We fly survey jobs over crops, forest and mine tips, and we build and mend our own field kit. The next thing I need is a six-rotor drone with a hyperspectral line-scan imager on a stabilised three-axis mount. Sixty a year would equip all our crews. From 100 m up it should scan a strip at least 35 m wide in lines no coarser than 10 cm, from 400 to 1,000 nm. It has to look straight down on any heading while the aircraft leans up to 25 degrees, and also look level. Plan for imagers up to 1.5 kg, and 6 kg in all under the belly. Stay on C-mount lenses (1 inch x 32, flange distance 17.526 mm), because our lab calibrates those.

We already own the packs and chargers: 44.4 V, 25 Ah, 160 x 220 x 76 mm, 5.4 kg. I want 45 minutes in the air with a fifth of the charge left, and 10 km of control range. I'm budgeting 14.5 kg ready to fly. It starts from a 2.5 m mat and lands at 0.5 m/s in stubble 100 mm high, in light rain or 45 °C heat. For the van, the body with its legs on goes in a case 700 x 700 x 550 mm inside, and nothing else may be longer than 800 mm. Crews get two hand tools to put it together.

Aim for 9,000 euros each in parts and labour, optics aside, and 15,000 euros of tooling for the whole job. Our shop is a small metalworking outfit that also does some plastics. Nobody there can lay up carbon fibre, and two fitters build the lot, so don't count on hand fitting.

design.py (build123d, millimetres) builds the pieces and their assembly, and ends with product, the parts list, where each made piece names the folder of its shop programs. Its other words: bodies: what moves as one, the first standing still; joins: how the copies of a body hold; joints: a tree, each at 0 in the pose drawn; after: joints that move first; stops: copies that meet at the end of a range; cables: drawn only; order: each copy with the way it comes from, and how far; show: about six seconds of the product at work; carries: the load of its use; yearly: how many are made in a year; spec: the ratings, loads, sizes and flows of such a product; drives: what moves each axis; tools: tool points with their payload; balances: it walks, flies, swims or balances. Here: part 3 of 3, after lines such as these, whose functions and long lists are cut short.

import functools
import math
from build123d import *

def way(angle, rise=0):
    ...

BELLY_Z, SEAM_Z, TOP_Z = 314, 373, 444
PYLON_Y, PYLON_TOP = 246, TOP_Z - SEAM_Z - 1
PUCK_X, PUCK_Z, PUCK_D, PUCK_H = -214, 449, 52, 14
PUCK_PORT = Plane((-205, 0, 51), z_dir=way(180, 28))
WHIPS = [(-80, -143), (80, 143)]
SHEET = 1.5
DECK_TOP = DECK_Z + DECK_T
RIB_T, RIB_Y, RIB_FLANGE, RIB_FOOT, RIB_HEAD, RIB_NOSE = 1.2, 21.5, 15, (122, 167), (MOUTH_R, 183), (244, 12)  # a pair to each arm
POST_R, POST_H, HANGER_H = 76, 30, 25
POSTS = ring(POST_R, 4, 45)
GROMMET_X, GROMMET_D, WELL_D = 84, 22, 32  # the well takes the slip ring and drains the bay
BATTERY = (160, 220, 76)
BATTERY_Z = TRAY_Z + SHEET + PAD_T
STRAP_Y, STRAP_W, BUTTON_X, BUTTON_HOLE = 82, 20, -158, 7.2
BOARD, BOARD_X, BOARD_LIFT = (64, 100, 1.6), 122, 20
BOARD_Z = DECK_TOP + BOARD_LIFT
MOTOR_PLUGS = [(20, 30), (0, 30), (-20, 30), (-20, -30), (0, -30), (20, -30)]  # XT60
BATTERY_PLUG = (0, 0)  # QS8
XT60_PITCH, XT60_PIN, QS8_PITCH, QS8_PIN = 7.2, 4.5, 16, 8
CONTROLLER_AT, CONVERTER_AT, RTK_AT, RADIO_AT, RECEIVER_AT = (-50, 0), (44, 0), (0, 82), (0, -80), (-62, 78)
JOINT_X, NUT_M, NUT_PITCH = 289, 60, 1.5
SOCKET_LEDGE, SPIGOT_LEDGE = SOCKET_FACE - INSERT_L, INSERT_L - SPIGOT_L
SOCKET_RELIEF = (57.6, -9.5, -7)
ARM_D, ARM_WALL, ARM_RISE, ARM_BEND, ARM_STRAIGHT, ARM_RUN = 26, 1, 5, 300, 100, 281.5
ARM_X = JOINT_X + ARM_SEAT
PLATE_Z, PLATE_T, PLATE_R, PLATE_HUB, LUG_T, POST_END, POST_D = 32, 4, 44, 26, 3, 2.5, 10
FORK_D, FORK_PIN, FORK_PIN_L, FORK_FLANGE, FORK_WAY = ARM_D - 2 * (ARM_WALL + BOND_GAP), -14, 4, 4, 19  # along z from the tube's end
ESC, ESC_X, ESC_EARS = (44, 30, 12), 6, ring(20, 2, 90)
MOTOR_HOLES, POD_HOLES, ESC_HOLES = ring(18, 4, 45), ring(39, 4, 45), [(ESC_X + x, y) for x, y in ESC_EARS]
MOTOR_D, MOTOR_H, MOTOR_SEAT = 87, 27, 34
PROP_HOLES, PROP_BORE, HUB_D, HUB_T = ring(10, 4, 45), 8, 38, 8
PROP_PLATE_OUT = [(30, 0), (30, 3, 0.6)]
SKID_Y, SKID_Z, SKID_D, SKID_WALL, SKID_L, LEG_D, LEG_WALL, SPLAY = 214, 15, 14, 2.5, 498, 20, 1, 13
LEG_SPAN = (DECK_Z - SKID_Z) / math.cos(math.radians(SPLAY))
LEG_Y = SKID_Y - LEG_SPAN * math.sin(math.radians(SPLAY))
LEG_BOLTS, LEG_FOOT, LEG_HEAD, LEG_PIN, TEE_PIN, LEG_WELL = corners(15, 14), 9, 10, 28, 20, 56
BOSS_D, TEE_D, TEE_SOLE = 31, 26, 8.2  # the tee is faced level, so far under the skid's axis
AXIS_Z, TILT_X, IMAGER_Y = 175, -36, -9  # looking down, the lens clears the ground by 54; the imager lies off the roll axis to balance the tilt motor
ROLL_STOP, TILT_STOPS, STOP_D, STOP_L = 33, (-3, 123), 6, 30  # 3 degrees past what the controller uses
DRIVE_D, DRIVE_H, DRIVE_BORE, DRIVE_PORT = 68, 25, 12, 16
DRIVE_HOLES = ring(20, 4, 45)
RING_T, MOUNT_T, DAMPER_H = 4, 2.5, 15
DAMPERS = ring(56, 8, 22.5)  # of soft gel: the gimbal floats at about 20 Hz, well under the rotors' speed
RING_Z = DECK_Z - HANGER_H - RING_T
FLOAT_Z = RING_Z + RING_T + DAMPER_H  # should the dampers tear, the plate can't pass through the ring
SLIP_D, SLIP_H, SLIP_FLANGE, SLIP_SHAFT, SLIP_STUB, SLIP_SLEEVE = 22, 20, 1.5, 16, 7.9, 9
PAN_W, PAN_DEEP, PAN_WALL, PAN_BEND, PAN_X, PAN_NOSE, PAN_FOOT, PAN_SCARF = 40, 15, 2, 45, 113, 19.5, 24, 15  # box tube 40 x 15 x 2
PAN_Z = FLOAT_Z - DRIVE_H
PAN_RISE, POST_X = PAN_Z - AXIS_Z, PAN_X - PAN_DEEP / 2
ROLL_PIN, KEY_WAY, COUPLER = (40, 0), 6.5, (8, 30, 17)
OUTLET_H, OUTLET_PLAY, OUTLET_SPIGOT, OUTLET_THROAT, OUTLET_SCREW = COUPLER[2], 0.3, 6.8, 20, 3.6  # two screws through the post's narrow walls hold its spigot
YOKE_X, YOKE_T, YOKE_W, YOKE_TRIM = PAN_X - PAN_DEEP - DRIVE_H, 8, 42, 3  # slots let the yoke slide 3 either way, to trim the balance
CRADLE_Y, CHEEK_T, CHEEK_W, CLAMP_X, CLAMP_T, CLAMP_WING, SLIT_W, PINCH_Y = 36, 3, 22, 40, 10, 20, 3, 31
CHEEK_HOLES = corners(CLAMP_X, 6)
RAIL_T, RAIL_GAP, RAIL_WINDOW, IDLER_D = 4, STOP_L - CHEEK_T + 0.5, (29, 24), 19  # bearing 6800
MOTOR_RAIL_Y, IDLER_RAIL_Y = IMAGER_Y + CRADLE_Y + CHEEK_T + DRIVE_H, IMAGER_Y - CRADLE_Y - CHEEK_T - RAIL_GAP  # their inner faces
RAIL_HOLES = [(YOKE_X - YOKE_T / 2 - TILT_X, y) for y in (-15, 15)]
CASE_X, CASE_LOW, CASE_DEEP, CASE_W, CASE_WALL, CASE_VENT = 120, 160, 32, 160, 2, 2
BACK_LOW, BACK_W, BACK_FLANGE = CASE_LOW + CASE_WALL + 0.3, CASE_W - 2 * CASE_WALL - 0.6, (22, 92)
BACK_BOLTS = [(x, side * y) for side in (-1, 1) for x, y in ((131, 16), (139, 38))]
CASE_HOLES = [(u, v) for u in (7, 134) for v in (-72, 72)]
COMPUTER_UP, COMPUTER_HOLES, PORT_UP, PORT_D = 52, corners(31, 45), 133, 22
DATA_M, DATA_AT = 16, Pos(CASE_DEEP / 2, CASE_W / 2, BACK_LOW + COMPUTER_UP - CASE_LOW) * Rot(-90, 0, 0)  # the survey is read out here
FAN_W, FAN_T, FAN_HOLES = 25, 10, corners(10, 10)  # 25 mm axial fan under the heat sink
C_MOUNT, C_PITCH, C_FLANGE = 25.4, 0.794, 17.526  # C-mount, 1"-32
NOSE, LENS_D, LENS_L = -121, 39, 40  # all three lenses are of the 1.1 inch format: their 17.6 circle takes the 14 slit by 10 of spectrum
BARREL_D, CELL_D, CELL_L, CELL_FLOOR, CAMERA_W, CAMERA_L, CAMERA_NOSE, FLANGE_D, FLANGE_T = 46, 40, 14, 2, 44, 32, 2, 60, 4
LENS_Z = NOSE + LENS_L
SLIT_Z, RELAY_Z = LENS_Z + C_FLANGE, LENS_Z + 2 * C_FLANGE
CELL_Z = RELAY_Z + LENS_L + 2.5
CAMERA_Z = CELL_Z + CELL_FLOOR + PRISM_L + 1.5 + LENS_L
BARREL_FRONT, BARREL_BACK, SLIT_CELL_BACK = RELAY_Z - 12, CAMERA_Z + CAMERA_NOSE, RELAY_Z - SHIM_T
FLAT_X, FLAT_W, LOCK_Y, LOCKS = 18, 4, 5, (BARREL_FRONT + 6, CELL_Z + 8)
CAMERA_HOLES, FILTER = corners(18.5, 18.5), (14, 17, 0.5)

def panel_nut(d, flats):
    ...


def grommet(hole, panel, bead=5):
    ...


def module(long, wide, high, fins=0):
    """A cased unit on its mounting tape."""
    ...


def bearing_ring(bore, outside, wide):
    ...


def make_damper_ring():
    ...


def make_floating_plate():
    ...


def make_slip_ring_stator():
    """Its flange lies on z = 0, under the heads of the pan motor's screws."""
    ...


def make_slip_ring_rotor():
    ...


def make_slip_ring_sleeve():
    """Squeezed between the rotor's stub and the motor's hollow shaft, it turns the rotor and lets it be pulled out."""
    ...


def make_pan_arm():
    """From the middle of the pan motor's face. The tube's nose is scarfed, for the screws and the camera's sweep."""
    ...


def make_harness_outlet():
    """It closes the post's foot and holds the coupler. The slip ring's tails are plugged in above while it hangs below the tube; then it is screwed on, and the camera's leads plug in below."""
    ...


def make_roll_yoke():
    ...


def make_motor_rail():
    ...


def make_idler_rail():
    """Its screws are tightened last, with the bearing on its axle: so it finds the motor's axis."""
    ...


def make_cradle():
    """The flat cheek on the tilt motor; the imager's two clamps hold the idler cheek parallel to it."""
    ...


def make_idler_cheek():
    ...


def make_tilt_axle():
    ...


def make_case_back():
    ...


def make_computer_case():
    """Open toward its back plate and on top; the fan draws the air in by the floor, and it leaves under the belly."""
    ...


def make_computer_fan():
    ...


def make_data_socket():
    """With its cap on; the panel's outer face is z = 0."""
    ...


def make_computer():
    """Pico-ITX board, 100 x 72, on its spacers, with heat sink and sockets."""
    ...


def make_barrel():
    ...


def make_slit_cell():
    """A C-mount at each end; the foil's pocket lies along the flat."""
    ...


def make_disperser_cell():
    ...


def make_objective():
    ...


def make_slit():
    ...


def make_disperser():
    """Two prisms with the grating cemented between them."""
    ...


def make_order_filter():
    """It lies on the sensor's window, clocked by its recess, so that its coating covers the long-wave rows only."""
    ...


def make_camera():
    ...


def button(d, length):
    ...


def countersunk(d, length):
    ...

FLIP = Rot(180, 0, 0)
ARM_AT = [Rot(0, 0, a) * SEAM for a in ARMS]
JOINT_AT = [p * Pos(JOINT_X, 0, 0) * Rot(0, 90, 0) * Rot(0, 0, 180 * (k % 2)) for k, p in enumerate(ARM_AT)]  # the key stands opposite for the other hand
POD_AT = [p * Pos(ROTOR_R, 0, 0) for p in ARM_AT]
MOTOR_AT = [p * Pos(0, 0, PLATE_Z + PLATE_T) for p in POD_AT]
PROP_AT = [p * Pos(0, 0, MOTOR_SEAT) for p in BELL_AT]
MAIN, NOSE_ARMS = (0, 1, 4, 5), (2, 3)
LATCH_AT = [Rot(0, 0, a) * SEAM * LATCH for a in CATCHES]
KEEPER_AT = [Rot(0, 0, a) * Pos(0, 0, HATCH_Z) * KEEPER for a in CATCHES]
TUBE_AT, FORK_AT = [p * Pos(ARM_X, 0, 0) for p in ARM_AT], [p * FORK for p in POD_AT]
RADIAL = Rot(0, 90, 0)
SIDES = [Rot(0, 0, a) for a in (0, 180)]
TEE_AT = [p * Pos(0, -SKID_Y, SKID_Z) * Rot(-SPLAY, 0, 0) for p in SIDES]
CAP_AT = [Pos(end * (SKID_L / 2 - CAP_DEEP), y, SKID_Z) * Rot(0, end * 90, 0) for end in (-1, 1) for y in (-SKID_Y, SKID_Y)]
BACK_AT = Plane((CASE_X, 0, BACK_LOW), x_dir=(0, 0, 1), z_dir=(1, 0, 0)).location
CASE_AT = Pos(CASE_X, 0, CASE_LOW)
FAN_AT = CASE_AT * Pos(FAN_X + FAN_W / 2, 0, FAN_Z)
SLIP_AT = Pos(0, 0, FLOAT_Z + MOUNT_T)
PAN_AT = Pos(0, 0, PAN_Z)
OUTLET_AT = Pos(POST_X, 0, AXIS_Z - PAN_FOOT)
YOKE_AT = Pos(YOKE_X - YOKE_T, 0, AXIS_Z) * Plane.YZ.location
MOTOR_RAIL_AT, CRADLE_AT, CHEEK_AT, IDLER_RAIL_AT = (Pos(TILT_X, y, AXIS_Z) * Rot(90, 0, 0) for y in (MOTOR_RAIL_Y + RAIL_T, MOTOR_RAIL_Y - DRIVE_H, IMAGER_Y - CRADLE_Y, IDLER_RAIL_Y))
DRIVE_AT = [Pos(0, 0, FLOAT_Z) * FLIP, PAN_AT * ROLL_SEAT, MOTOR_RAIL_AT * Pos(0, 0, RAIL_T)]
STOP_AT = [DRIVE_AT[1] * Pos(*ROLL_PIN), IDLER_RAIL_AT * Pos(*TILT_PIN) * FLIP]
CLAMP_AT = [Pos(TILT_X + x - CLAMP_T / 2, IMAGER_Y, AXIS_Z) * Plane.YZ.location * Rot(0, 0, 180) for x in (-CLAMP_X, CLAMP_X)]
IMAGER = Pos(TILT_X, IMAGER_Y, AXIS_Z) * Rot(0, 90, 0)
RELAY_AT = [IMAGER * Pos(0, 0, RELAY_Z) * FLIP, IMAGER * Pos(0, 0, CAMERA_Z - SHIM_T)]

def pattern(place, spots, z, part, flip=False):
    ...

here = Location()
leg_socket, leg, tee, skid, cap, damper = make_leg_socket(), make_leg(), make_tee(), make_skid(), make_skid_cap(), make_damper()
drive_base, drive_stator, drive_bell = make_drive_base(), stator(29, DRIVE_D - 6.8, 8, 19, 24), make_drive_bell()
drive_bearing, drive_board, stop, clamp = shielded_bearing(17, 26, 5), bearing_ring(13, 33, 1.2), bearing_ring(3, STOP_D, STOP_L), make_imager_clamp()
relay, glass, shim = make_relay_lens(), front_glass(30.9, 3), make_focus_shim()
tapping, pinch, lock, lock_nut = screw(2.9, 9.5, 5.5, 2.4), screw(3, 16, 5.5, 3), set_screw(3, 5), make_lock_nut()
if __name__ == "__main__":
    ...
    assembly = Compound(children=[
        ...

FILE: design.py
        *[s for p in PROP_AT for s in pattern(p, PROP_HOLES, HUB_T + PROP_PLATE_OUT[1][1], countersunk(3, 16))],  # Propeller screw
        *[p * Pos(0, 0, LEG_SPAN) * leg_socket for p in TEE_AT],  # Leg socket
        *[s for p in SIDES for s in pattern(p * Pos(0, -LEG_Y), LEG_BOLTS, DECK_TOP + RIB_T, button(4, 10))],  # Leg socket screw
        *[p * Pos(0, 0, LEG_FOOT) * leg for p in TEE_AT],  # Leg
        *[p * Pos(BOSS_D / 2 - 0.5, 0, LEG_SPAN - LEG_PIN) * RADIAL * countersunk(3, 30) for p in TEE_AT],  # Leg screw
        *[p * tee for p in TEE_AT],  # Tee
        *[p * Pos(TEE_D / 2 - 0.5, 0, TEE_PIN) * RADIAL * countersunk(3, 25) for p in TEE_AT],  # Tee screw
        *[p * Pos(-SKID_L / 2, 0, 0) * RADIAL * skid for p in TEE_AT],  # Skid
        *[p * Pos(0, 0.5 - TEE_D / 2, 0) * Rot(90, 0, 0) * countersunk(3, 25) for p in TEE_AT],  # Skid screw
        *[p * cap for p in CAP_AT[:2]],  # Nose cap
        *[p * cap for p in CAP_AT[2:]],  # Skid cap
        Pos(0, 0, RING_Z) * make_damper_ring(),  # Damper ring-1
        *pattern(here, POSTS, RING_Z, button(4, 10), True),  # Ring screw
        *pattern(here, DAMPERS, RING_Z + RING_T, damper),  # Damper
        Pos(0, 0, FLOAT_Z) * make_floating_plate(),  # Floating plate-1
        *pattern(here, DAMPERS, FLOAT_Z + MOUNT_T, button(3, 6)),  # Damper screw
        *[p * drive_base for p in DRIVE_AT],  # Gimbal motor base
        *[p * drive_stator for p in DRIVE_AT],  # Gimbal motor stator
        *[p * Pos(0, 0, z) * drive_bearing for p in DRIVE_AT for z in (7, 14.5)],  # Gimbal motor bearing
        *[p * Pos(0, 0, 1.5) * drive_board for p in DRIVE_AT],  # Gimbal encoder
        *[p * drive_bell for p in DRIVE_AT],  # Gimbal motor bell
        SLIP_AT * make_slip_ring_stator(),  # Slip ring stator-1
        SLIP_AT * make_slip_ring_rotor(),  # Slip ring rotor-1
        SLIP_AT * Pos(0, 0, -SLIP_SHAFT) * make_slip_ring_sleeve(),  # Slip ring sleeve-1
        *pattern(SLIP_AT, DRIVE_HOLES, SLIP_FLANGE, button(3, 8)),  # Pan stator screw

        PAN_AT * make_pan_arm(),  # Pan arm-1
        *pattern(PAN_AT, DRIVE_HOLES, -PAN_WALL, button(3, 6), True),  # Pan rotor screw
        *pattern(DRIVE_AT[1], DRIVE_HOLES, -PAN_WALL, button(3, 6), True),  # Roll stator screw
        OUTLET_AT * make_harness_outlet(),  # Harness outlet-1
        OUTLET_AT * Pos(0, 0, -OUTLET_H) * module(*COUPLER),  # Harness coupler-1
        *[OUTLET_AT * side * Pos(0, -PAN_W / 2, OUTLET_SCREW) * Rot(90, 0, 0) * tapping for side in SIDES],  # Outlet screw
        *[p * stop for p in STOP_AT],  # Stop pin
        *[p * Pos(0, 0, -grip) * FLIP * button(3, 10) for p, grip in zip(STOP_AT, (PAN_WALL, RAIL_T))],  # Stop screw
        BACK_AT * make_case_back(),  # Case back-1
        BACK_AT * Pos(PORT_UP, 0) * grommet(PORT_D, SHEET),  # Case grommet-1
        *pattern(here, BACK_BOLTS, DECK_TOP, button(3, 10)),  # Back screw
        *pattern(here, BACK_BOLTS, BELLY_Z - SHEET, lock_nut, True),  # Back nut
        BACK_AT * Pos(COMPUTER_UP, 0, SHEET) * make_computer(),  # Computer-1
        *pattern(BACK_AT * Pos(COMPUTER_UP, 0), COMPUTER_HOLES, 0, button(3, 6), True),  # Computer screw
        BACK_AT * Pos(118, 42, SHEET) * module(24, 32, 9),  # Gimbal controller-1
        CASE_AT * make_computer_case(),  # Computer case-1
        FAN_AT * make_computer_fan(),  # Computer fan-1
        CASE_AT * DATA_AT * make_data_socket(),  # Data socket-1
        CASE_AT * DATA_AT * Pos(0, 0, -CASE_WALL) * FLIP * panel_nut(DATA_M, 19),  # Data socket nut-1
        *pattern(BACK_AT, CASE_HOLES, 0, tapping, True),  # Case screw
        YOKE_AT * make_roll_yoke(),  # Roll yoke-1
        *pattern(YOKE_AT, DRIVE_HOLES, 0, button(3, 12), True),  # Roll rotor screw
        MOTOR_RAIL_AT * make_motor_rail(),  # Motor rail-1
        *pattern(MOTOR_RAIL_AT, RAIL_HOLES, 0, countersunk(3, 12), True),  # Motor rail screw
        *pattern(MOTOR_RAIL_AT, DRIVE_HOLES, 0, button(3, 8), True),  # Tilt stator screw
        IDLER_RAIL_AT * make_idler_rail(),  # Idler rail-1
        *pattern(IDLER_RAIL_AT, RAIL_HOLES, RAIL_T, button(3, 12)),  # Idler rail screw
        IDLER_RAIL_AT * Pos(0, 0, -0.5) * bearing_ring(10, 12.9, 5),  # Idler inner ring-1
        IDLER_RAIL_AT * Pos(0, 0, -0.5) * bearing_ring(13, IDLER_D, 5),  # Idler outer ring-1
        CRADLE_AT * make_cradle(),  # Cradle-1
        *pattern(CRADLE_AT, DRIVE_HOLES, CHEEK_T, button(3, 6)),  # Tilt rotor screw
        *pattern(CRADLE_AT, CHEEK_HOLES, 0, countersunk(3, 10), True),  # Clamp screw
        CHEEK_AT * make_idler_cheek(),  # Idler cheek-1
        *pattern(CHEEK_AT, CHEEK_HOLES, CHEEK_T, button(3, 10)),  # Cheek screw
        CHEEK_AT * Pos(0, 0, CHEEK_T) * make_tilt_axle(),  # Tilt axle-1
        CHEEK_AT * FLIP * button(5, 10),  # Axle screw-1
        *[p * clamp for p in CLAMP_AT],  # Imager clamp
        *[p * Pos(9, PINCH_Y, CLAMP_T / 2) * RADIAL * pinch for p in CLAMP_AT],  # Pinch screw
        IMAGER * make_barrel(),  # Barrel-1
        IMAGER * make_slit_cell(),  # Slit cell-1
        IMAGER * Pos(0, 0, SLIT_Z) * make_slit(),  # Slit-1
        IMAGER * make_objective(),  # Objective-1
        IMAGER * Pos(0, 0, NOSE + 3) * glass,  # Objective glass-1
        *[p * relay for p in RELAY_AT],  # Relay lens
        *[p * Pos(0, 0, 3 - LENS_L) * glass for p in RELAY_AT],  # Relay glass
        *[p * shim for p in RELAY_AT],  # Focus shim
        IMAGER * make_disperser_cell(),  # Disperser cell-1
        IMAGER * Pos(0, 0, CELL_Z + CELL_FLOOR) * make_disperser(),  # Disperser-1
        IMAGER * Pos(0, 0, CAMERA_Z) * make_camera(),  # Camera-1
        IMAGER * Pos(0, 0, CAMERA_Z + C_FLANGE - 1) * make_order_filter(),  # Order filter-1
        *pattern(IMAGER, CAMERA_HOLES, BARREL_BACK - FLANGE_T, button(3, 8), True),  # Camera screw
        Pos(TILT_X + CAMERA_Z + 18, IMAGER_Y, AXIS_Z + CAMERA_W / 2) * module(22, 26, 6),  # Inertial sensor-1
        *[IMAGER * Pos(-FLAT_X - 5, y, z) * Rot(0, -90, 0) * lock for z in LOCKS for y in (-LOCK_Y, LOCK_Y)],  # Lock screw
    ])


# ---------------------------------------------------------------- product
UP, DOWN, AFT, FORE, PORT, STARBOARD = [0, 0, 1], [0, 0, -1], [1, 0, 0], [-1, 0, 0], [0, -1, 0], [0, 1, 0]
SOCKETS_Z, SLIP_TOP, COUPLER_FOOT = BACK_LOW + COMPUTER_UP + 36, FLOAT_Z + MOUNT_T + SLIP_H, AXIS_Z - PAN_FOOT - OUTLET_H  # where leads plug in
COUPLER_TOP = COUPLER_FOOT + COUPLER[2]


def some(name, count, k=0):
    """The k-th set of count copies of a piece."""
    return [f"{name}-{count * k + n + 1}" for n in range(count)]


def one(name, k):
    return f"{name}-{k + 1}"


def painted(name, k):
    """The copy on arm k of a piece that has other colours on the nose arms."""
    return one(name, MAIN.index(k)) if k in MAIN else one("Nose " + name.lower(), NOSE_ARMS.index(k))


def propeller_of(k):
    return one(("Anticlockwise propeller", "Clockwise propeller")[k % 2], k // 2)


def drive_parts(k):
    return [one("Gimbal motor base", k), one("Gimbal motor stator", k), one("Gimbal encoder", k), *some("Gimbal motor bearing", 2, k)]


def along(place, direction=UP):
    return [round(v, 5) for v in (place * Pos(*direction)).position - place.position]


def spot(place, x, y, z):
    return tuple((place * Pos(x, y, z)).position)


def put(copies, source=None, travel=40, **more):
    return {"put": [copies] if isinstance(copies, str) else copies, **({"from": source, "travel": travel} if source else {}), **more}


def built(name, steps, source, travel, **more):
    return [{"group": name, "steps": steps}, put("@" + name, source, travel, **more)]


def thread(male, d, pitch, start, end, spots=((0, 0),)):
    return [{"male": male, "d": d, "pitch": pitch, "from": [x, y, start], "to": [x, y, end]} for x, y in spots]


def made(folder, material, finish, **more):
    return {"folder": folder, "material": material, "finish": finish, **more}


def bought(name, material, finish, grams, **more):
    return {"bought": name, "material": material, "finish": finish, "grams": grams, **more}


def lead(d, finish, *stops):
    """A cable from corner to corner, bent at each round 3.3 diameters. A body's name among the corners holds those that follow; between two bodies the cable hangs free."""
    stretches, through = [] if isinstance(stops[0], str) else [["frame"]], []
    for stop in stops:
        if isinstance(stop, str):
            stretches.append([stop])
        else:
            stretches[-1].append(Vector(*stop))
    for body, *points in stretches:
        runs = [(b - a).normalized() for a, b in zip(points, points[1:])]
        through.append((body, points[0], runs[0]))
        for corner, before, after in zip(points[1:], runs, runs[1:]):
            back = 3.3 * d * math.tan(math.radians(before.get_angle(after)) / 2)
            through += [(body, corner - before * back, before), (body, corner + after * back, after)] if back > 0.5 else [(body, corner, after)]
        through.append((body, points[-1], runs[-1]))
    return {"d": d, "finish": finish, "through": [[body, [round(v, 2) for v in p], [round(v, 3) for v in heading]] for body, p, heading in through]}


def round_battery(angles, z):
    return [(*tuple(way(a) * 157)[:2], z) for a in angles]


def arm_cables(k):
    """Power and signal from the boards, in between arm k's ribs to its coupling, on through the arm, and the motor's three phases."""
    side, rank = (1, k) if k < 3 else (-1, 5 - k)
    x, y = BOARD_X + MOTOR_PLUGS[k][0], MOTOR_PLUGS[k][1]
    at, insert, level, high = ARM_AT[k], JOINT_X + SOCKET_LEDGE, 10 + 12 * (rank // 2), 44 - 6 * rank
    riser, pin = -132 + 7 * rank, side * (32 - 10 * rank)
    cables = [lead(6, "red rubber", (x, y, BOARD_Z + BOARD[2] + 22), (x, y, SEAM_Z + level), *round_battery([side * a for a in ((), (45, 70), (48, 75, 105, 130))[rank]], SEAM_Z + level),
                   spot(at, 152, -6 * side, level), spot(at, 186, -6 * side, 0), spot(at, insert, -6 * side, 0)),
              lead(2.5, "white rubber", (CONTROLLER_AT[0] - 22.5, pin, DECK_TOP + 9), (riser, pin, DECK_TOP + 9), (riser, pin, SEAM_Z + high),
                   *round_battery([side * a for a in ((135, 105, 75, 45), (135, 105), ())[rank]], SEAM_Z + high), spot(at, 152, 6 * side, high), spot(at, 190, 6 * side, 0), spot(at, insert, 6 * side, 0))]
    knee, esc = ARM_X + ARM_STRAIGHT + ARM_BEND * math.tan(math.radians(ARM_RISE / 2)), ESC_X - ESC[0] / 2
    for d, finish, y in ((6, "red rubber", -2), (2.5, "white rubber", 3)):
        cables.append(lead(d, finish, spot(at, JOINT_X + SPIGOT_LEDGE, y, 0), spot(at, knee, y, 0), spot(FORK_AT[k], 0, y, 2 * FORK_FLANGE), spot(POD_AT[k], esc, y, PLATE_Z - ESC[2] / 2)))
    return cables + [lead(2.5, "black rubber", *(spot(POD_AT[k], x, y, z) for x, z in ((ESC_X + ESC[0] / 2, PLATE_Z - 9), (37, PLATE_Z - 9), (37, PLATE_Z + PLATE_T + 7)))) for y in (-4, 0, 4)]


def to_the_case(lane, y, x, z=341):
    """Corners down through the belly's grommet and aft through the case's; lane is how far off their middles."""
    port = BACK_LOW + PORT_UP + lane
    return (GROMMET_X + lane, y, z), (GROMMET_X + lane, y, port), (x, y, port)


def down_the_pan_arm(y, wave=13):
    """The tails lie in waves, with the slack to reach 25 below the post's foot."""
    level, cut = PAN_Z - PAN_DEEP / 2, 26
    return ("pan", (0, y, SLIP_TOP - SLIP_H - SLIP_SHAFT), (0, y, level), (42, y + wave, level), (POST_X - cut, y - wave, level), (POST_X, y + wave, level - cut),
            (POST_X, y - wave, AXIS_Z + 41), (POST_X, 2.5 * y, AXIS_Z + 13), (POST_X, 2.5 * y, COUPLER_TOP))


def camera_loop(y):
    """From angled plugs in the coupler aside, level and clear of the stubble, slack under the roll motor, and loosely round the tilt motor: this turn opens as the imager looks down."""
    plug_x, lane, start, level = TILT_X + CAMERA_Z + 21 + y, MOTOR_RAIL_Y - 12 + y, POST_X + 0.7 * y, COUPLER_FOOT - 14
    turn = [(TILT_X + p.X, lane, AXIS_Z + p.Y) for p in (*(way(a) * 50 for a in (247.5, 202.5, 157.5)), way(135) * 46)]
    return ("pan", (start, 6 + y, COUPLER_FOOT), (start, 6 + y, level), (start, 22 + y, level), "roll", (20, lane, turn[0][2]), *turn,
            "tilt", (plug_x, lane, AXIS_Z + 14), (plug_x, lane, AXIS_Z - 4), (plug_x, IMAGER_Y + CAMERA_W / 2 + 11, AXIS_Z - 4))


def minus(direction):
    return [-v for v in direction]


def arm_steps(k):
    out, key_way, run, pin_way = along(ARM_AT[k], AFT), along(JOINT_AT[k], AFT), along(FORK_AT[k]), along(FORK_AT[k], AFT)
    motor = [one("Motor base", k), one("Motor stator", k), *some("Motor bearing", 2, k), one("Motor bell", k)]
    fork = [put(one("Motor fork", k)), put(one("Fork bush", 2 * k), minus(run)), put(one("Fork bush", 2 * k + 1), run), put(one("Fairing O-ring", k), run)]
    boom = [put(one("Arm", k)), put(painted("Arm cuff", k), minus(out), 145), *built(f"fork {k + 1}", fork, run, 40),
            put(one("Fork pin", 2 * k), pin_way, 10), put(one("Fork pin", 2 * k + 1), minus(pin_way), 10)]
    steps = [put(one("Arm spigot", k)), put(one("O-ring", k), minus(out)), put(one("Key pin", k), key_way, 10), put(one("Plug insert", k), minus(out), 20), put(one("Insert screw", k), key_way, 10),
             put(one("Collar", k), out, 60), *built(f"boom {k + 1}", boom, out, 50),
             *(put(one(name, 2 * k + n), side, 20) for n, side in enumerate((key_way, minus(key_way))) for name in ("Root spacer", "Root screw")),
             put(painted("Arm fairing", k), run, 320), put(painted("Pod", k), run, 70), put(one("Motor plate", k), UP), put(some("Fork screw", 4, k), UP), put(motor, UP), put(some("Motor screw", 4, k), DOWN),
             put(one("Speed controller", k), DOWN), put(some("Controller screw", 2, k), DOWN), put(painted("Pod cover", k), DOWN), put(some("Pod screw", 4, k), DOWN)]
    return [put(one("Socket insert", k), out, 50), put(some("Socket insert screw", 2, k), out, 55), *built(f"arm {k + 1}", steps, out, 60)]


def root_steps(k):
    across = along(ARM_AT[k], STARBOARD)
    steps = [put(one("Arm socket", k)), put(one("Locking pellet", k), along(JOINT_AT[k], FORE), 10),
             put(one("Rib", k), across), put(some("Socket rivet", 2, 2 * k), across, 10), put(one("Opposite rib", k), minus(across)), put(some("Socket rivet", 2, 2 * k + 1), minus(across), 10)]
    return built(f"root {k + 1}", steps, UP, 140)


def leg_steps(k):
    down, across, aft = along(TEE_AT[k], DOWN), along(TEE_AT[k], PORT), along(TEE_AT[k], AFT)
    skid = [put(one("Tee", k)), put(one("Skid", k), AFT, 280), put(one("Skid screw", k), across), put(one("Nose cap", k), FORE), put(one("Skid cap", k), AFT),
            put(one("Leg", k), minus(down)), put(one("Tee screw", k), aft)]
    return [*built(f"leg {k + 1}", skid, down, 45), put(one("Leg screw", k), aft)]


def latch_steps(k):
    normal = along(LATCH_AT[k])
    return [put([one("Latch base", k), one("Latch lever", k), one("Latch bail", k)], normal, 20), put(some("Latch rivet", 2, k), normal, 10)]


ALU, SOFT_ALU, HARD_ALU = "aluminium 6061-T6", "aluminium 5052-H32", "aluminium 7075-T6"
ORANGE, BLACK, ANODISED, HARD_COAT = "#f5a01e paint", "#17181b paint", "black anodised", "grey anodised"
ROTOR_MOTOR = "brushless outrunner motor 8108, 100 KV, 36 slots, 42 magnets, 44.4 V, 25 A"
GIMBAL_MOTOR = "hollow-shaft gimbal motor 6208 with driver and absolute encoder, 12 V, 0.5 N m, 1 N m peak"
TOGGLE, COUPLING = "toggle latch 35 x 10 with catch plate, 20 mm wire bail on a 5 mm throw, stainless, 100 N", "blind-mate connector 2 x 60 A + 4 signal"
LENS, RELAY = "C-mount objective 35 mm F/2.4, 1.1 inch, 400-1000 nm, with locking focus ring", "flat-field C-mount lens 35 mm F/2, seven elements, 1.1 inch, 400-1000 nm"
SLIP_RING = "capsule slip ring 22 mm, USB 3.0 and 8 x 3 A, with tails and latching plugs under 10 mm across"
BLIND_RIVET = "blind rivet ISO 15979, 4 x 8, steel"
SMA = dict(d=6.35, pitch=0.706)

product = {
    "name": "Hexacopter with a hyperspectral imager",
    "yearly": 60,
    "pieces": {
        "Lower shell": made("lower_shell", "PC", BLACK),
        "Upper shell": made("upper_shell", "PC", BLACK),
        "Seam strip": made("seam_strip", "PC", "black plastic"),
        "Hatch": made("hatch", "PC", ORANGE),
        "Hatch skirt": made("hatch_skirt", SOFT_ALU, ANODISED),
        "Hatch gasket": made("hatch_gasket", "foam", "black foam"),
        "Puck mast": made("puck_mast", "PA12", BLACK),
        "Deck": made("deck", HARD_ALU, ANODISED),
        "Rib": made("rib", SOFT_ALU, ANODISED),
        "Opposite rib": made("opposite_rib", SOFT_ALU, ANODISED),
        "Crown ring": made("crown_ring", ALU, ANODISED),
        "Battery tray": made("battery_tray", SOFT_ALU, ANODISED),
        "Battery pad": made("battery_pad", "foam", "black foam"),
        "Power board": made("power_board", "FR4", "green"),
        "Arm socket": made("arm_socket", ALU, HARD_COAT, threads=thread(True, NUT_M, NUT_PITCH, 0, SOCKET_RELIEF[2])),
        "Arm spigot": made("arm_spigot", ALU, HARD_COAT),
        "Collar": made("collar", ALU, "aluminium", threads=thread(False, NUT_M, NUT_PITCH, -9, 0)),
        "Arm": made("arm", ALU, "aluminium"),
        "Arm fairing": made("arm_fairing", "PC", BLACK),
        "Nose arm fairing": made("arm_fairing", "PC", ORANGE),
        "Arm cuff": made("arm_cuff", "ASA", BLACK),
        "Nose arm cuff": made("arm_cuff", "ASA", ORANGE),
        "Motor fork": made("motor_fork", ALU, ANODISED),
        "Pod": made("pod", "PA12", ORANGE),
        "Nose pod": made("pod", "PA12", BLACK),
        "Pod cover": made("pod_cover", "PA12", BLACK),
        "Nose pod cover": made("pod_cover", "PA12", ORANGE),
        "Motor plate": made("motor_plate", ALU, ANODISED),
        "Propeller plate": made("propeller_plate", ALU, "grey anodised"),
        "Leg socket": made("leg_socket", ALU, ANODISED),
        "Leg": made("leg", HARD_ALU, ANODISED),
        "Tee": made("tee", ALU, "grey anodised"),
        "Skid": made("skid", HARD_ALU, ANODISED),
        "Nose cap": made("skid_cap", "rubber EPDM", "#b5232b rubber"),
        "Skid cap": made("skid_cap", "rubber EPDM", "black rubber"),
        "Damper ring": made("damper_ring", ALU, ANODISED),
        "Floating plate": made("floating_plate", ALU, ANODISED),
        "Pan arm": made("pan_arm", "aluminium 6061-T4", ANODISED),
        "Harness outlet": made("harness_outlet", "PA12", "black plastic"),
        "Case back": made("case_back", SOFT_ALU, ANODISED),
        "Computer case": made("computer_case", "PA12", BLACK),
        "Roll yoke": made("roll_yoke", ALU, ANODISED),
        "Motor rail": made("motor_rail", ALU, ANODISED),
        "Idler rail": made("idler_rail", ALU, ANODISED),
        "Cradle": made("cradle", ALU, ANODISED),
        "Idler cheek": made("idler_cheek", ALU, ANODISED),
        "Tilt axle": made("tilt_axle", "stainless steel 303", "stainless steel"),
        "Imager clamp": made("imager_clamp", ALU, ANODISED),
        "Barrel": made("barrel", ALU, ANODISED),
        "Slit cell": made("slit_cell", ALU, ANODISED, threads=thread(False, C_MOUNT, C_PITCH, LENS_Z, LENS_Z + 5) + thread(False, C_MOUNT, C_PITCH, SLIT_CELL_BACK, SLIT_CELL_BACK - 5)),
        "Disperser cell": made("disperser_cell", ALU, ANODISED),
        **{f"{where} rivet": bought(BLIND_RIVET, "steel", "zinc steel", 1.3, set=True) for where in ("Socket", "Foot", "Crown")},
        **{f"Latch {part}": bought(TOGGLE, "stainless steel", "stainless steel", grams) for part, grams in (("base", 1), ("lever", 2), ("bail", 0.6), ("keeper", 0.7))},
        "Satellite puck": bought("GNSS receiver with compass, puck 52 mm, 5 V", "ABS", "#3a3f48 plastic", 32),
        "Antenna socket": bought("SMA bulkhead socket with nut and coaxial lead", "brass", "gold", 4, threads=thread(True, **SMA, start=0, end=11)),
        "Antenna nut": bought("SMA panel nut 1/4-36", "brass", "gold", 0.4, threads=thread(False, **SMA, start=0, end=2)),
        "Rod antenna": bought("helical RTK antenna 20 x 50, SMA", "ABS", "black plastic", 16, threads=thread(False, **SMA, start=0, end=7.6)),
        "Dust cap": bought("SMA dust cap", "aluminium", "#c0282d paint", 1, threads=thread(False, **SMA, start=0, end=7.6)),
        "Whip antenna": bought("dipole antenna 2.4 GHz, 108 mm, SMA", "ABS", "black plastic", 8, threads=thread(False, **SMA, start=0, end=7.6)),
        "Grommet": bought("rubber grommet 18 x 22 x 3.5", "rubber", "black rubber", 2),
        "Case grommet": bought("rubber grommet 18 x 22 x 1.5", "rubber", "black rubber", 1.5),
        "Fork bush": bought("nylon push-in cable bush 15 x 19 x 4.5", "nylon", "black plastic", 0.7),
        "Root spacer": bought("plain round spacer 3.2 x 5 x 8, aluminium", "aluminium", "aluminium", 0.25),
        "Tray post": bought("hexagon standoff M4 x 30, female-female, aluminium", "aluminium", ANODISED, 2.4, threads=thread(False, 4, 0.7, 0, POST_H)),
        "Gimbal hanger": bought("hexagon standoff M4 x 25, male-female, aluminium", "aluminium", ANODISED, 2.9, threads=thread(False, 4, 0.7, 0, 10) + thread(True, 4, 0.7, HANGER_H, HANGER_H + 10)),
        "Board spacer": bought("hexagon standoff M3 x 20, female-female, aluminium", "aluminium", ANODISED, 1.1, threads=thread(False, 3, 0.5, 0, BOARD_LIFT)),
        "Battery": bought("lithium battery pack 12S 44.4 V 25 Ah, 150 A peak, with protection, fuse and thermistor", "lithium cells", "#2a3550 plastic", 5400),
        "Battery strap": bought("hook-and-loop battery strap 20 x 550", "fabric", "black fabric", 12),
        "Arming button": bought("miniature push button with M7 bush, 1 A", "ABS", "#c0282d plastic", 3, threads=thread(True, 7, 0.75, 0, 6)),
        "Button nut": bought("thin bush nut M7 x 0.75", "brass", "nickel", 0.7, threads=thread(False, 7, 0.75, 0, 2)),
        "Motor plug": bought("XT60 socket with plug, 60 A", "nylon and brass", "yellow plastic", 7),
        "Feed plug": bought("keyed side-entry board socket with plug, 4 pins at 2 mm, 4 A", "nylon and brass", "white plastic", 1),
        "Sense plug": bought("keyed side-entry board socket with plug, 3 pins at 2.5 mm", "nylon and brass", "white plastic", 1),
        "Battery plug": bought("QS8-S anti-spark socket with plug, 150 A, 180 A peak", "nylon and brass", "black plastic", 40),
        "Flight controller": bought("flight controller with damped gyros, accelerometers and barometer, 5 V 2.5 W", "ABS", "#e2711d plastic", 75),
        "Payload converter": bought("DC-DC converter module 44.4 V to 12 V 100 W, current-limited", "aluminium", "aluminium", 70),
        "Flight converter": bought("DC-DC converter module 44.4 V to 5 V 3 A", "aluminium", "blue anodised", 14),
        "RTK receiver": bought("two-antenna RTK receiver module, 5 V 1 W", "aluminium", "grey anodised", 40),
        "Video radio": bought("video and data radio module, 12 V 6 W, 10 km", "aluminium", ANODISED, 65),
        "Control receiver": bought("radio control receiver module, 5 V", "ABS", "grey plastic", 8),
        "Locking pellet": bought("polyurethane round cord 3 mm, 4 long", "rubber", "black rubber", 0.04),
        "Socket insert": bought(COUPLING + ", socket with plugged tails", "nylon and copper", "black plastic", 14),
        "Plug insert": bought(COUPLING + ", plug", "nylon and copper", "black plastic", 14),
        "Speed controller": bought("brushless speed controller 12S 60 A, potted on a heat spreader", "aluminium", "#b5232b paint", 45),
        "Pod screw": bought("flanged button head screw ISO 7380-2 M3x10", "steel", "blackened steel", 0.8, threads=thread(True, 3, 0.5, 0, -10)),
        "Motor base": bought(ROTOR_MOTOR, "aluminium", ANODISED, 28, threads=thread(False, 4, 0.7, 0, 5, MOTOR_HOLES)),
        "Motor stator": bought(ROTOR_MOTOR, "copper on silicon steel", "copper", 135),
        "Motor bearing": bought(ROTOR_MOTOR, "steel", "steel", 6),
        "Motor bell": bought(ROTOR_MOTOR, "aluminium, steel and magnets", ANODISED, 100, threads=thread(False, 3, 0.5, MOTOR_SEAT, MOTOR_SEAT - 7, PROP_HOLES)),
        "Anticlockwise propeller": bought("carbon propeller 28 x 9.2, anticlockwise", "carbon fibre", "#4b505a plastic", 90),
        "Clockwise propeller": bought("carbon propeller 28 x 9.2, clockwise", "carbon fibre", "#4b505a plastic", 90),
        "Damper": bought("silicone gel vibration damper 12 x 15, 4 N/mm, for 0.15 to 0.6 kg, M3 stud and tapped hole", "silicone", "grey rubber", 2.5, threads=thread(True, 3, 0.5, 0, -4) + thread(False, 3, 0.5, DAMPER_H, DAMPER_H - 4.5)),
        "Gimbal motor base": bought(GIMBAL_MOTOR, "aluminium", ANODISED, 45, threads=thread(False, 3, 0.5, 0, 5, DRIVE_HOLES)),
        "Gimbal motor stator": bought(GIMBAL_MOTOR, "copper on silicon steel", "copper", 95),
        "Gimbal motor bearing": bought(GIMBAL_MOTOR, "steel", "steel", 7),
        "Gimbal encoder": bought(GIMBAL_MOTOR, "FR4", "green", 3),
        "Gimbal motor bell": bought(GIMBAL_MOTOR, "aluminium, steel and magnets", ANODISED, 78, threads=thread(False, 3, 0.5, DRIVE_H, DRIVE_H - 4.6, DRIVE_HOLES)),
        "Slip ring stator": bought(SLIP_RING, "aluminium", ANODISED, 20),
        "Slip ring rotor": bought(SLIP_RING, "aluminium", ANODISED, 6),
        "Slip ring sleeve": bought("silicone tube 8 x 12, 9 long", "silicone", "grey rubber", 0.7),
        "Harness coupler": bought("feed-through coupler, USB 3.0 and 8 pins, latching", "ABS", "black plastic", 6),
        "Stop pin": bought("aluminium round spacer M3 x 30, threaded, outside 6", "aluminium", ANODISED, 1.8, threads=thread(False, 3, 0.5, 0, STOP_L)),
        "Data socket": bought("sealed USB 3.0 panel socket M16 with cap", "nylon and brass", "black plastic", 8, threads=thread(True, DATA_M, 1, 0, -12)),
        "Data socket nut": bought("thin bush nut M16 x 1", "nylon", "black plastic", 0.5, threads=thread(False, DATA_M, 1, 0, 2)),
        "Computer": bought("Pico-ITX computer module, 16 GB, 512 GB drive, 12 V 12 W, with heat sink", "aluminium", "aluminium", 170, threads=thread(False, 3, 0.5, 0, 6.6, COMPUTER_HOLES)),
        "Computer fan": bought("axial fan 25 x 25 x 10, 12 V 0.6 W, 1.6 l/s, 50 Pa, with lead and plug", "ABS", "black plastic", 7),
        "Gimbal controller": bought("three-axis gimbal controller module, 12 V, with a 3 A resettable fuse", "ABS", "green", 12),
        "Inertial sensor": bought("inertial sensor module with its own regulator, CAN, 12 V 0.3 W", "aluminium", "#b5232b paint", 7),
        "Objective": bought(LENS, "aluminium", ANODISED, 85, threads=thread(True, C_MOUNT, C_PITCH, LENS_Z, LENS_Z + 4)),
        "Objective glass": bought(LENS, "glass", "clear", 15),
        "Slit": bought("optical slit 30 micron x 14 in a 20 x 8 foil", "stainless steel", "blackened steel", 0.6),
        "Relay lens": bought(RELAY, "aluminium", ANODISED, 85, threads=thread(True, C_MOUNT, C_PITCH, 0, 4)),
        "Relay glass": bought(RELAY, "glass", "clear", 15),
        "Focus shim": bought("C-mount shim ring 25.6 x 31, one of a set from 0.05 to 0.35 in steps of 0.02", "stainless steel", "stainless steel", 0.3),
        "Disperser": bought("prism-grating-prism 20 x 20, 380-1000 nm", "glass", "clear", 21),
        "Order filter": bought("order-sorting filter 14 x 17 x 0.5, clear but for a 590 nm long-pass coating on the rows past 700 nm", "glass", "clear", 0.3),
        "Camera": bought("CMOS camera 4096 x 3000, 1.1 inch, C-mount, USB 3.0, exposure output, 12 V 5 W", "aluminium", ANODISED, 110,
                         threads=thread(False, C_MOUNT, C_PITCH, 0, 6) + thread(False, 3, 0.5, CAMERA_NOSE, CAMERA_NOSE + 6, CAMERA_HOLES)),
        **{name: {"bought": size} for size, names in {
            "RIVET 2x2.6": ("Latch rivet",), "RIVET 2x3.3": ("Keeper rivet",), "ISO2338 3x6": ("Key pin",), "ISO2338 3x4": ("Fork pin",), "ORING 41x2": ("O-ring",), "ORING 37x1.5": ("Fairing O-ring",),
            "BEARING 6800": ("Idler inner ring", "Idler outer ring"), "ISO4026 M3x5": ("Lock screw", "Insert screw"), "TAPPING 2.9x9.5": ("Case screw", "Outlet screw"),
            "ISO4762 M3x12": ("Root screw", "Socket insert screw"), "ISO4762 M3x6": ("Skirt screw",), "ISO4762 M3x16": ("Pinch screw",), "ISO10511 M3": ("Back nut", "Skirt nut"),
            "ISO10642 M3x10": ("Clamp screw",), "ISO10642 M3x12": ("Motor rail screw",), "ISO10642 M3x16": ("Propeller screw",),
            "ISO10642 M3x25": ("Skid screw", "Tee screw"), "ISO10642 M3x30": ("Leg screw",), "ISO10642 M4x8": ("Motor screw",),
            "ISO7380 M3x6": ("Board screw", "Controller screw", "Damper screw", "Pan rotor screw", "Roll stator screw", "Computer screw", "Tilt rotor screw"),
            "ISO7380 M3x8": ("Spacer screw", "Pan stator screw", "Tilt stator screw", "Camera screw"), "ISO7380 M3x10": ("Back screw", "Cheek screw", "Stop screw"),
            "ISO7380 M3x12": ("Fork screw", "Roll rotor screw", "Idler rail screw"),
            "ISO7380 M4x10": ("Tray screw", "Ring screw", "Leg socket screw"), "ISO7380 M5x10": ("Axle screw",)}.items() for name in names},
    },
    "bodies": {
        "frame": ["Lower shell-1"],
        **{f"rotor {k + 1}": [one("Motor bell", k), propeller_of(k), one("Propeller plate", k), *some("Propeller screw", 4, k)] for k in range(6)},
        "pan": ["Gimbal motor bell-1", "Slip ring rotor-1", "Slip ring sleeve-1", "Pan arm-1", "Harness outlet-1", "Harness coupler-1", "Stop pin-1", "Stop screw-1", *drive_parts(1),
                *some("Pan rotor screw", 4), *some("Roll stator screw", 4), *some("Outlet screw", 2)],
        "roll": ["Gimbal motor bell-2", "Roll yoke-1", "Motor rail-1", "Idler rail-1", "Idler outer ring-1", "Stop pin-2", "Stop screw-2", *drive_parts(2),
                 *some("Roll rotor screw", 4), *some("Tilt stator screw", 4), *some("Motor rail screw", 2), *some("Idler rail screw", 2)],
        "tilt": ["Gimbal motor bell-3", *(copy for name in ("Lock screw", "Tilt rotor screw", "Clamp screw", "Cheek screw", "Camera screw") for copy in some(name, 4)),
                 *(copy for name in ("Imager clamp", "Pinch screw", "Relay lens", "Relay glass", "Focus shim") for copy in some(name, 2)),
                 *(one(name, 0) for name in ("Cradle", "Idler cheek", "Tilt axle", "Axle screw", "Idler inner ring", "Inertial sensor", "Barrel", "Slit cell", "Slit", "Objective", "Objective glass",
                                             "Disperser cell", "Disperser", "Order filter", "Camera"))],
    },
    # Machine screws are bought with a dry nylon locking patch: no liquid locker comes near the polycarbonate. Rivets and antenna sockets are bedded on sealant.
    # Deck, crown ring and hatch skirt are bonded with elastic MS polymer, on which the polycarbonate can grow and shrink; the arms' tubes with toughened epoxy.
    "joins": [
        ["Upper shell-1", "Lower shell-1", "glue"], ["Deck-1", "Lower shell-1", "glue"], ["Crown ring-1", "Upper shell-1", "glue"], ["Hatch gasket-1", "Upper shell-1", "glue"],
        ["Hatch skirt-1", "Hatch-1", "glue"], ["Puck mast-1", "Upper shell-1", "glue"], ["Satellite puck-1", "Puck mast-1", "glue"],
        *(join for k in range(6) for join in (
            *([one(name, k), shell, "glue"] for name in ("Arm socket", "Seam strip") for shell in ("Lower shell-1", "Upper shell-1")),
            [one("Key pin", k), one("Arm spigot", k), "press"], [one("Locking pellet", k), one("Arm socket", k), "press"],
            [one("Arm", k), one("Arm spigot", k), "glue"], [painted("Arm cuff", k), one("Arm spigot", k), "glue"], [painted("Arm fairing", k), painted("Arm cuff", k), "glue"], [one("Motor fork", k), one("Arm", k), "glue"],
            *([copy, one("Motor fork", k), "press"] for copy in (*some("Fork pin", 2, k), *some("Fork bush", 2, k))))),
        *([c, "Deck-1", "glue"] for c in ("Flight controller-1", "Payload converter-1", *some("Flight converter", 2), "RTK receiver-1", "Video radio-1", "Control receiver-1")),
        *([c, "Power board-1", "solder"] for c in (*some("Motor plug", 6), *some("Feed plug", 3), "Sense plug-1", "Battery plug-1")),
        *(join for k in range(2) for join in (
            [one("Battery pad", k), "Battery tray-1", "glue"], [one("Battery strap", k), "Battery-1", "tie"], [one("Battery strap", k), "Battery tray-1", "tie"],
            [one("Leg", k), one("Tee", k), "glue"], [one("Nose cap", k), one("Skid", k), "press"], [one("Skid cap", k), one("Skid", k), "press"], [one("Imager clamp", k), "Barrel-1", "clamp"])),
        ["Slip ring sleeve-1", "Slip ring rotor-1", "press"], ["Slip ring sleeve-1", "Gimbal motor bell-1", "press"], ["Harness coupler-1", "Harness outlet-1", "glue"],
        ["Computer fan-1", "Computer case-1", "glue"], ["Gimbal controller-1", "Case back-1", "glue"], ["Inertial sensor-1", "Camera-1", "glue"], ["Idler inner ring-1", "Tilt axle-1", "glue"], ["Idler outer ring-1", "Idler rail-1", "glue"],
        ["Slit-1", "Slit cell-1", "glue"], ["Disperser-1", "Disperser cell-1", "glue"], ["Order filter-1", "Camera-1", "glue"],
    ],
    "joints": [
        *({"name": f"rotor {k + 1}", "type": "hinge", "on": "frame", "moves": f"rotor {k + 1}", "at": list(p.position), "axis": UP} for k, p in enumerate(MOTOR_AT)),
        {"name": "pan", "type": "hinge", "on": "frame", "moves": "pan", "at": [0, 0, PAN_Z], "axis": UP, "after": {"tilt": 90}},  # endless, on its slip ring; with tilt under 45 the controller keeps it from -135 to 125, so that the imager, which lies off the axis, clears the case at any roll
        {"name": "roll", "type": "hinge", "on": "pan", "moves": "roll", "at": [YOKE_X, 0, AXIS_Z], "axis": AFT, "range": [-ROLL_STOP, ROLL_STOP]},
        {"name": "tilt", "type": "hinge", "on": "roll", "moves": "tilt", "at": [TILT_X, 0, AXIS_Z], "axis": PORT, "range": list(TILT_STOPS)},  # 90 looks straight down; it is parked level for landing
    ],
    "stops": [*({"joint": "roll", "at": at, "between": ["Roll yoke-1", "Stop pin-1"]} for at in (-ROLL_STOP, ROLL_STOP)),
              *({"joint": "tilt", "at": at, "between": ["Idler cheek-1", "Stop pin-2"]} for at in TILT_STOPS)],
    "drives": [
        *({"joint": f"rotor {k + 1}", "by": [one("Motor stator", k), one("Motor bell", k)], "rated": 1.2, "peak": 2.2, "speed": 19800} for k in range(6)),  # 58 N of thrust each, 1.8 times the fully laden weight in all
        *({"joint": joint, "by": [one("Gimbal motor stator", k), one("Gimbal motor bell", k)], "rated": 0.5, "peak": 1, "speed": 90} for k, joint in enumerate(("pan", "roll", "tilt"))),
    ],
    "tools": [{"on": "Cradle-1", "at": [TILT_X, IMAGER_Y, AXIS_Z], "payload_kg": 1.5}],
    "carries": [{"on": some("Gimbal hanger", 4), "newtons": 120}, {"on": some("Imager clamp", 2), "newtons": 60}],  # the laden gimbal, and the heaviest imager, at the 4 g of a touchdown
    "balances": True,
    # 44.4 V, about 34 A in hover, 123 A at most and 137 A on a sagged pack: battery with its fuse, anti-spark plug (the isolator), shunts and power board; 14 AWG twin leads take 20 A through each coupling to a speed controller.
    # Each speed controller limits its current, drives its motor by three phases, and takes its signal from the flight controller through the same coupling; the rotors need no encoder or brake.
    # 5 V, 3 A, twice: flight converters to the flight controller, which feeds and reads the puck, the RTK receiver, the control receiver and the board's current sense.
    # 12 V, 8 A: payload converter, its input fused on the board like theirs, to the video radio, the computer (which feeds its fan) and the gimbal controller; 3 A on to the pan motor, and through the slip ring to the roll and tilt motors, the camera and the inertial sensor.
    # Each gimbal motor has its driver and encoder inside, on the CAN pair in its lead. The camera sends USB 3.0 through the slip ring; its power lead also carries the exposure pulse, and 12 V and CAN for the inertial sensor.
    # Each scan line's exposure pulse is stamped at the RTK receiver's event input. The computer takes these stamps, position and the one-second pulse from the receiver,
    # and the imager's attitude from the gimbal controller, which has the aircraft's from the flight controller.
    # The transmitter's motor cut, given from a safe distance, and the arming button act on the flight controller's separate output processor, and take the signal from all speed controllers.
    "cables": [
        *(lead(7.5, finish, (BATTERY[0] / 2 + 4, y, BATTERY_Z + BATTERY[2] - 14), (BOARD_X + BATTERY_PLUG[0], y, BATTERY_Z + BATTERY[2] - 14), (BOARD_X + BATTERY_PLUG[0], y, BOARD_Z + BOARD[2] + 34))
          for y, finish in ((QS8_PITCH / 2, "red rubber"), (-QS8_PITCH / 2, "black rubber"))),

        *(cable for k in range(6) for cable in arm_cables(k)),
        *(lead(2.5, "red rubber", (90, 18 * s, 342), (80, 18 * s, 342), (80, 38 * s, 323), (19, 38 * s, 323)) for s in (1, -1)),
        *(lead(2.5, "red rubber", (-19, 38 * s, 323), (-27.5, 38 * s, 323)) for s in (1, -1)),
        lead(3, "red rubber", (90, 7, 342), (83, 9, 342), (72, 20, 328), (64, 20, 328)),
        lead(1.5, "white rubber", (89, -8, 342), (82, -9, 342), (-18, -22, 341), (-18, -22, 328), (-27.5, -22, 328)),
        lead(2.5, "white rubber", (-28, 72, 323), (-38, 72, 323), (-38, 42, 323)),
        lead(2, "white rubber", (-68, 68, 322), (-68, 42, 322)),
        lead(2.5, "white rubber", (-31, -70, 323), (-41, -70, 323), (-41, -42, 323)),
        lead(2.5, "red rubber", (41, -32, 329), (41, -70, 329), (31, -70, 329)),
        lead(1.5, "black rubber", (BUTTON_X, 0, DECK_TOP + 12.5), (BUTTON_X, 0, 337), (-136, 6, 337), (-90, 6, 326), (-72.5, 6, 326)),
        lead(3, "black rubber", (PUCK_X, 0, PUCK_Z), (PUCK_X, 0, 428.8), (-170, 0, 405.4), (-114, 0, 395), (-114, 0, 321), (-72.5, 0, 321)),
        lead(2, "black rubber", (-31, -92, 325), (-52, -105, 325), (-66, -124, 336), (*WHIPS[0], 336), (*WHIPS[0], DECK_TOP + 8)),
        lead(2, "black rubber", (-62, 88, 322), (-62, 105, 322), (50, 105, 322), (66, 124, 336), (*WHIPS[1], 336), (*WHIPS[1], DECK_TOP + 8)),
        lead(2, "black rubber", (0, PYLON_Y, 431.8), (0, PYLON_Y, 424), (10, 225, 424), (10, 122, 424), (10, 122, 327), (10, 100, 327)),
        lead(2, "black rubber", (0, -PYLON_Y, 431.8), (0, -PYLON_Y, 424), (10, -225, 424), (24, -122, 424), (24, -122, 344.5), (24, 52, 344.5), (24, 52, 326), (24, 64, 326)),
        lead(3, "red rubber", (64, 5, 328), *to_the_case(2, 5, 134, 328), (134, 5, SOCKETS_Z)),
        lead(2.5, "black rubber", (31, -78, 328), (70, -78, 328), (70, -22, 328), *to_the_case(3, -5.5, 134, 328), (134, -5.5, SOCKETS_Z)),
        lead(2, "white rubber", (28, 82, 326), (40, 82, 326), (66, 66, 337), (68, 12, 337), *to_the_case(-3.5, 5, 130, 337), (130, 5, SOCKETS_Z)),
        lead(2, "white rubber", (-27.5, -15, 331), (-20, -15, 331), (-5, -15, 338), (66, -15, 338), *to_the_case(-5, -3, 130, 338), (130, -14, 280), (128, -26, 280)),
        lead(1.5, "white rubber", (0, 7, SLIP_TOP), (0, 7, 337), (0, 54, 337), (0, 54, 326), (0, 64, 326)),
        lead(3, "black rubber", (0, -4, SLIP_TOP), (0, -4, 341), *to_the_case(-1, -4, 140), (140, -24, 286), (130.5, -34, 286)),
        lead(4, "blue rubber", (0, 0.5, SLIP_TOP), (0, 0.5, 341), *to_the_case(1, 0.5, 135), (135, 0.5, SOCKETS_Z)),
        lead(2, "black rubber", (129, -30, 268.3), (132, -30, SOCKETS_Z)),
        lead(2, "black rubber", (130.5, -30, 288), (138, -22, 288), (138, 0, 289), (100, 0, 289), (72, 0, 301), (DRIVE_D / 2, 0, 301)),
        lead(3, "blue rubber", (132, 50, BACK_LOW + COMPUTER_UP), (136, 68, BACK_LOW + COMPUTER_UP)),
        lead(1.5, "black rubber", *(spot(FAN_AT, 11, y, FAN_T + z) for y, z in ((-7, 0), (-7, 5), (-60, 5))), (132, -60, SOCKETS_Z - 5), (132, -32, SOCKETS_Z - 5)),
        lead(4, "blue rubber", *down_the_pan_arm(2.4)), lead(3, "black rubber", *down_the_pan_arm(-2.4)),
        lead(2, "black rubber", "pan", (POST_X, -11, COUPLER_FOOT), (POST_X, -11, COUPLER_FOOT - 11), (POST_X - 11, -20, COUPLER_FOOT - 11), (POST_X - 11, -20, AXIS_Z - 27.5)),
        lead(2, "black rubber", "pan", (POST_X + 3, 0, COUPLER_TOP), (POST_X + 4, 0, COUPLER_TOP + 8), (POST_X + 4, 13.5, AXIS_Z), (POST_X + 4, 13.5, AXIS_Z + 20), (POST_X + 4, 0, AXIS_Z + 20), (POST_X + 4, 0, AXIS_Z), (POST_X - 5, 0, AXIS_Z),
             "roll", (YOKE_X - 3, 0, AXIS_Z), (YOKE_X - 11, 0, AXIS_Z), (YOKE_X - 11, MOTOR_RAIL_Y - 3.5, AXIS_Z), (TILT_X + DRIVE_D / 2, MOTOR_RAIL_Y - 3.5, AXIS_Z)),
        lead(4, "blue rubber", *camera_loop(2)), lead(2.5, "black rubber", *camera_loop(-3)),
        lead(1.5, "black rubber", "tilt", *((TILT_X + CAMERA_Z + 18, IMAGER_Y + y, AXIS_Z + z) for y, z in ((13, 26), (28, 26), (28, 10)))),
    ],
    "order": [
        put("Lower shell-1"), put(some("Seam strip", 6), UP), put("Deck-1", UP, 80), put("Grommet-1", UP, 20),
        *(step for k in range(6) for step in root_steps(k)), put(some("Foot rivet", 16), DOWN, 10),
        put(some("Leg socket", 2), DOWN), put(some("Leg socket screw", 8), UP, 140),
        put(some("Gimbal hanger", 4), DOWN), put(some("Tray post", 4), UP, 80), put(some("Board spacer", 4), UP, 80), put(some("Spacer screw", 4), DOWN),
        *built("computer", [put("Case back-1"), put("Case grommet-1", FORE, 20), put(["Computer-1", "Gimbal controller-1"], AFT), put(some("Computer screw", 4), FORE)], DOWN, 40),
        put(some("Back screw", 4), UP, 80), put(some("Back nut", 4), DOWN, 10),
        *built("case", [put("Computer case-1"), put("Computer fan-1", FORE, 35), put("Data socket-1", STARBOARD, 20), put("Data socket nut-1", PORT, 20)], AFT, 40), put(some("Case screw", 4), FORE, 20),
        put(some("Antenna socket", 2, 1), UP, 140), put(some("Antenna nut", 2, 1), DOWN), put("Arming button-1", UP, 140), put("Button nut-1", DOWN),
        put(["Flight controller-1", "Payload converter-1", *some("Flight converter", 2), "RTK receiver-1", "Video radio-1", "Control receiver-1"], UP, 140),
        *built("power board", [put("Power board-1"), put([*some("Motor plug", 6), *some("Feed plug", 3), "Sense plug-1", "Battery plug-1"], UP)], UP, 140), put(some("Board screw", 4), UP, 140),
        *built("tray", [put("Battery tray-1"), put(some("Battery pad", 2), UP)], UP, 110), put(some("Tray screw", 4), UP, 110),
        put("Crown ring-1", UP, 20), put(some("Crown rivet", 12), UP, 10),
        *built("top", [put("Upper shell-1"), put(some("Antenna socket", 2), DOWN, 90), put(some("Antenna nut", 2), UP), put(["Rod antenna-1", "Dust cap-1"], UP),
                       *(step for k in range(4) for step in latch_steps(k)), put("Puck mast-1", list(PUCK_PORT.z_dir)), put("Satellite puck-1", UP), put("Hatch gasket-1", UP)], UP, 90),
        *(step for k in range(2) for step in leg_steps(k)),
        *built("gimbal mount", [put("Floating plate-1"), put([*drive_parts(0), "Gimbal motor bell-1"], DOWN),
                                *built("slip ring", [put(["Slip ring stator-1", "Slip ring rotor-1"]), put("Slip ring sleeve-1", DOWN, 20)], UP, 40), put(some("Pan stator screw", 4), UP),
                                *built("dampers", [put("Damper ring-1"), put(some("Damper", 8), UP)], DOWN, 40), put(some("Damper screw", 8), UP)], DOWN, 50),
        put(some("Ring screw", 4), DOWN),
        *built("pan arm", [put("Pan arm-1"), put([*drive_parts(1), "Gimbal motor bell-2"], FORE), put("Stop pin-1", FORE), put([*some("Roll stator screw", 4), "Stop screw-1"], AFT)], DOWN, 40),
        put(some("Pan rotor screw", 4), DOWN),
        *built("yoke", [put("Roll yoke-1"), put("Motor rail-1", STARBOARD), put(some("Motor rail screw", 2), STARBOARD)], FORE, 40), put(some("Roll rotor screw", 4), FORE),
        *built("cradle", [
            put("Cradle-1"), put([*drive_parts(2), "Gimbal motor bell-3"], STARBOARD), put(some("Tilt rotor screw", 4), PORT, 20),
            *built("imager", [put("Barrel-1"), *built("disperser", [put("Disperser cell-1"), put("Disperser-1", AFT)], AFT, 70),
                              *built("camera", [put("Camera-1"), put("Order filter-1", FORE), put("Focus shim-2", FORE), put(["Relay lens-2", "Relay glass-2"], FORE), put("Inertial sensor-1", UP)], AFT, 50),
                              put(some("Camera screw", 4), FORE), put("Imager clamp-2", FORE, 115), put("Imager clamp-1", FORE), put(some("Pinch screw", 2), PORT),
                              *built("slit", [put("Slit cell-1"), put("Slit-1", AFT), put(["Objective-1", "Objective glass-1"], FORE), put("Focus shim-1", AFT), put(["Relay lens-1", "Relay glass-1"], AFT)], FORE, 60),
                              put(some("Lock screw", 4), UP, 20)], PORT, 40),
            put(some("Clamp screw", 4), STARBOARD),
            *built("cheek", [put("Idler cheek-1"), put("Tilt axle-1", PORT, 20), put("Axle screw-1", STARBOARD, 20)], PORT, 40), put(some("Cheek screw", 4), PORT)], DOWN, 70),
        put(some("Tilt stator screw", 4), STARBOARD),
        *built("idler", [put("Idler rail-1"), put(["Idler inner ring-1", "Idler outer ring-1"], PORT, 20), put("Stop pin-2", STARBOARD, 20), put("Stop screw-2", PORT, 20)], PORT, 40),
        put(some("Idler rail screw", 2), PORT),
        *built("outlet", [put("Harness outlet-1"), put("Harness coupler-1", DOWN, 20)], DOWN, 25), put("Outlet screw-1", PORT, 10), put("Outlet screw-2", STARBOARD, 10), put(some("Whip antenna", 2), DOWN),
        *(step for k in range(6) for step in arm_steps(k)),
        put("Battery-1", UP, 110), put(some("Battery strap", 2), in_place="tied"),
        *built("hatch", [put("Hatch skirt-1"), put("Skirt screw-1", AFT, 10), put("Skirt nut-1", FORE, 10), put("Hatch-1", UP), put(some("Latch keeper", 4), UP, 20),
                         *(put(some("Keeper rivet", 2, k), along(KEEPER_AT[k]), 10) for k in range(4))], UP, 40,
               aside={one(part, k): along(LATCH_AT[k], (-22, 0, 20)) for part in ("Latch lever", "Latch bail") for k in range(4)}),
        *(step for k in range(6) for step in (put(propeller_of(k), UP), put(one("Propeller plate", k), UP), put(some("Propeller screw", 4, k), UP))),
    ],
    "show": [{"move": {**{f"rotor {k + 1}": turned_by * (-1) ** k for k in range(6)}, **gimbal}, "seconds": 1.2, "steady": True} for turned_by, gimbal in (
        (720, {"tilt": 45}), (1800, {"tilt": 90}), (2880, {"pan": 90, "roll": 15}), (3960, {"pan": -70, "roll": -15}), (5040, {"pan": 0, "roll": 0}), (5760, {"tilt": 0}))],
    "spec": {
        "grams": 14500,
        "volts": 44.4,
        "loads": [{"on": "Motor plate-1", "newtons": 60, "way": UP}],  # full thrust; all six arms are alike
    },
}
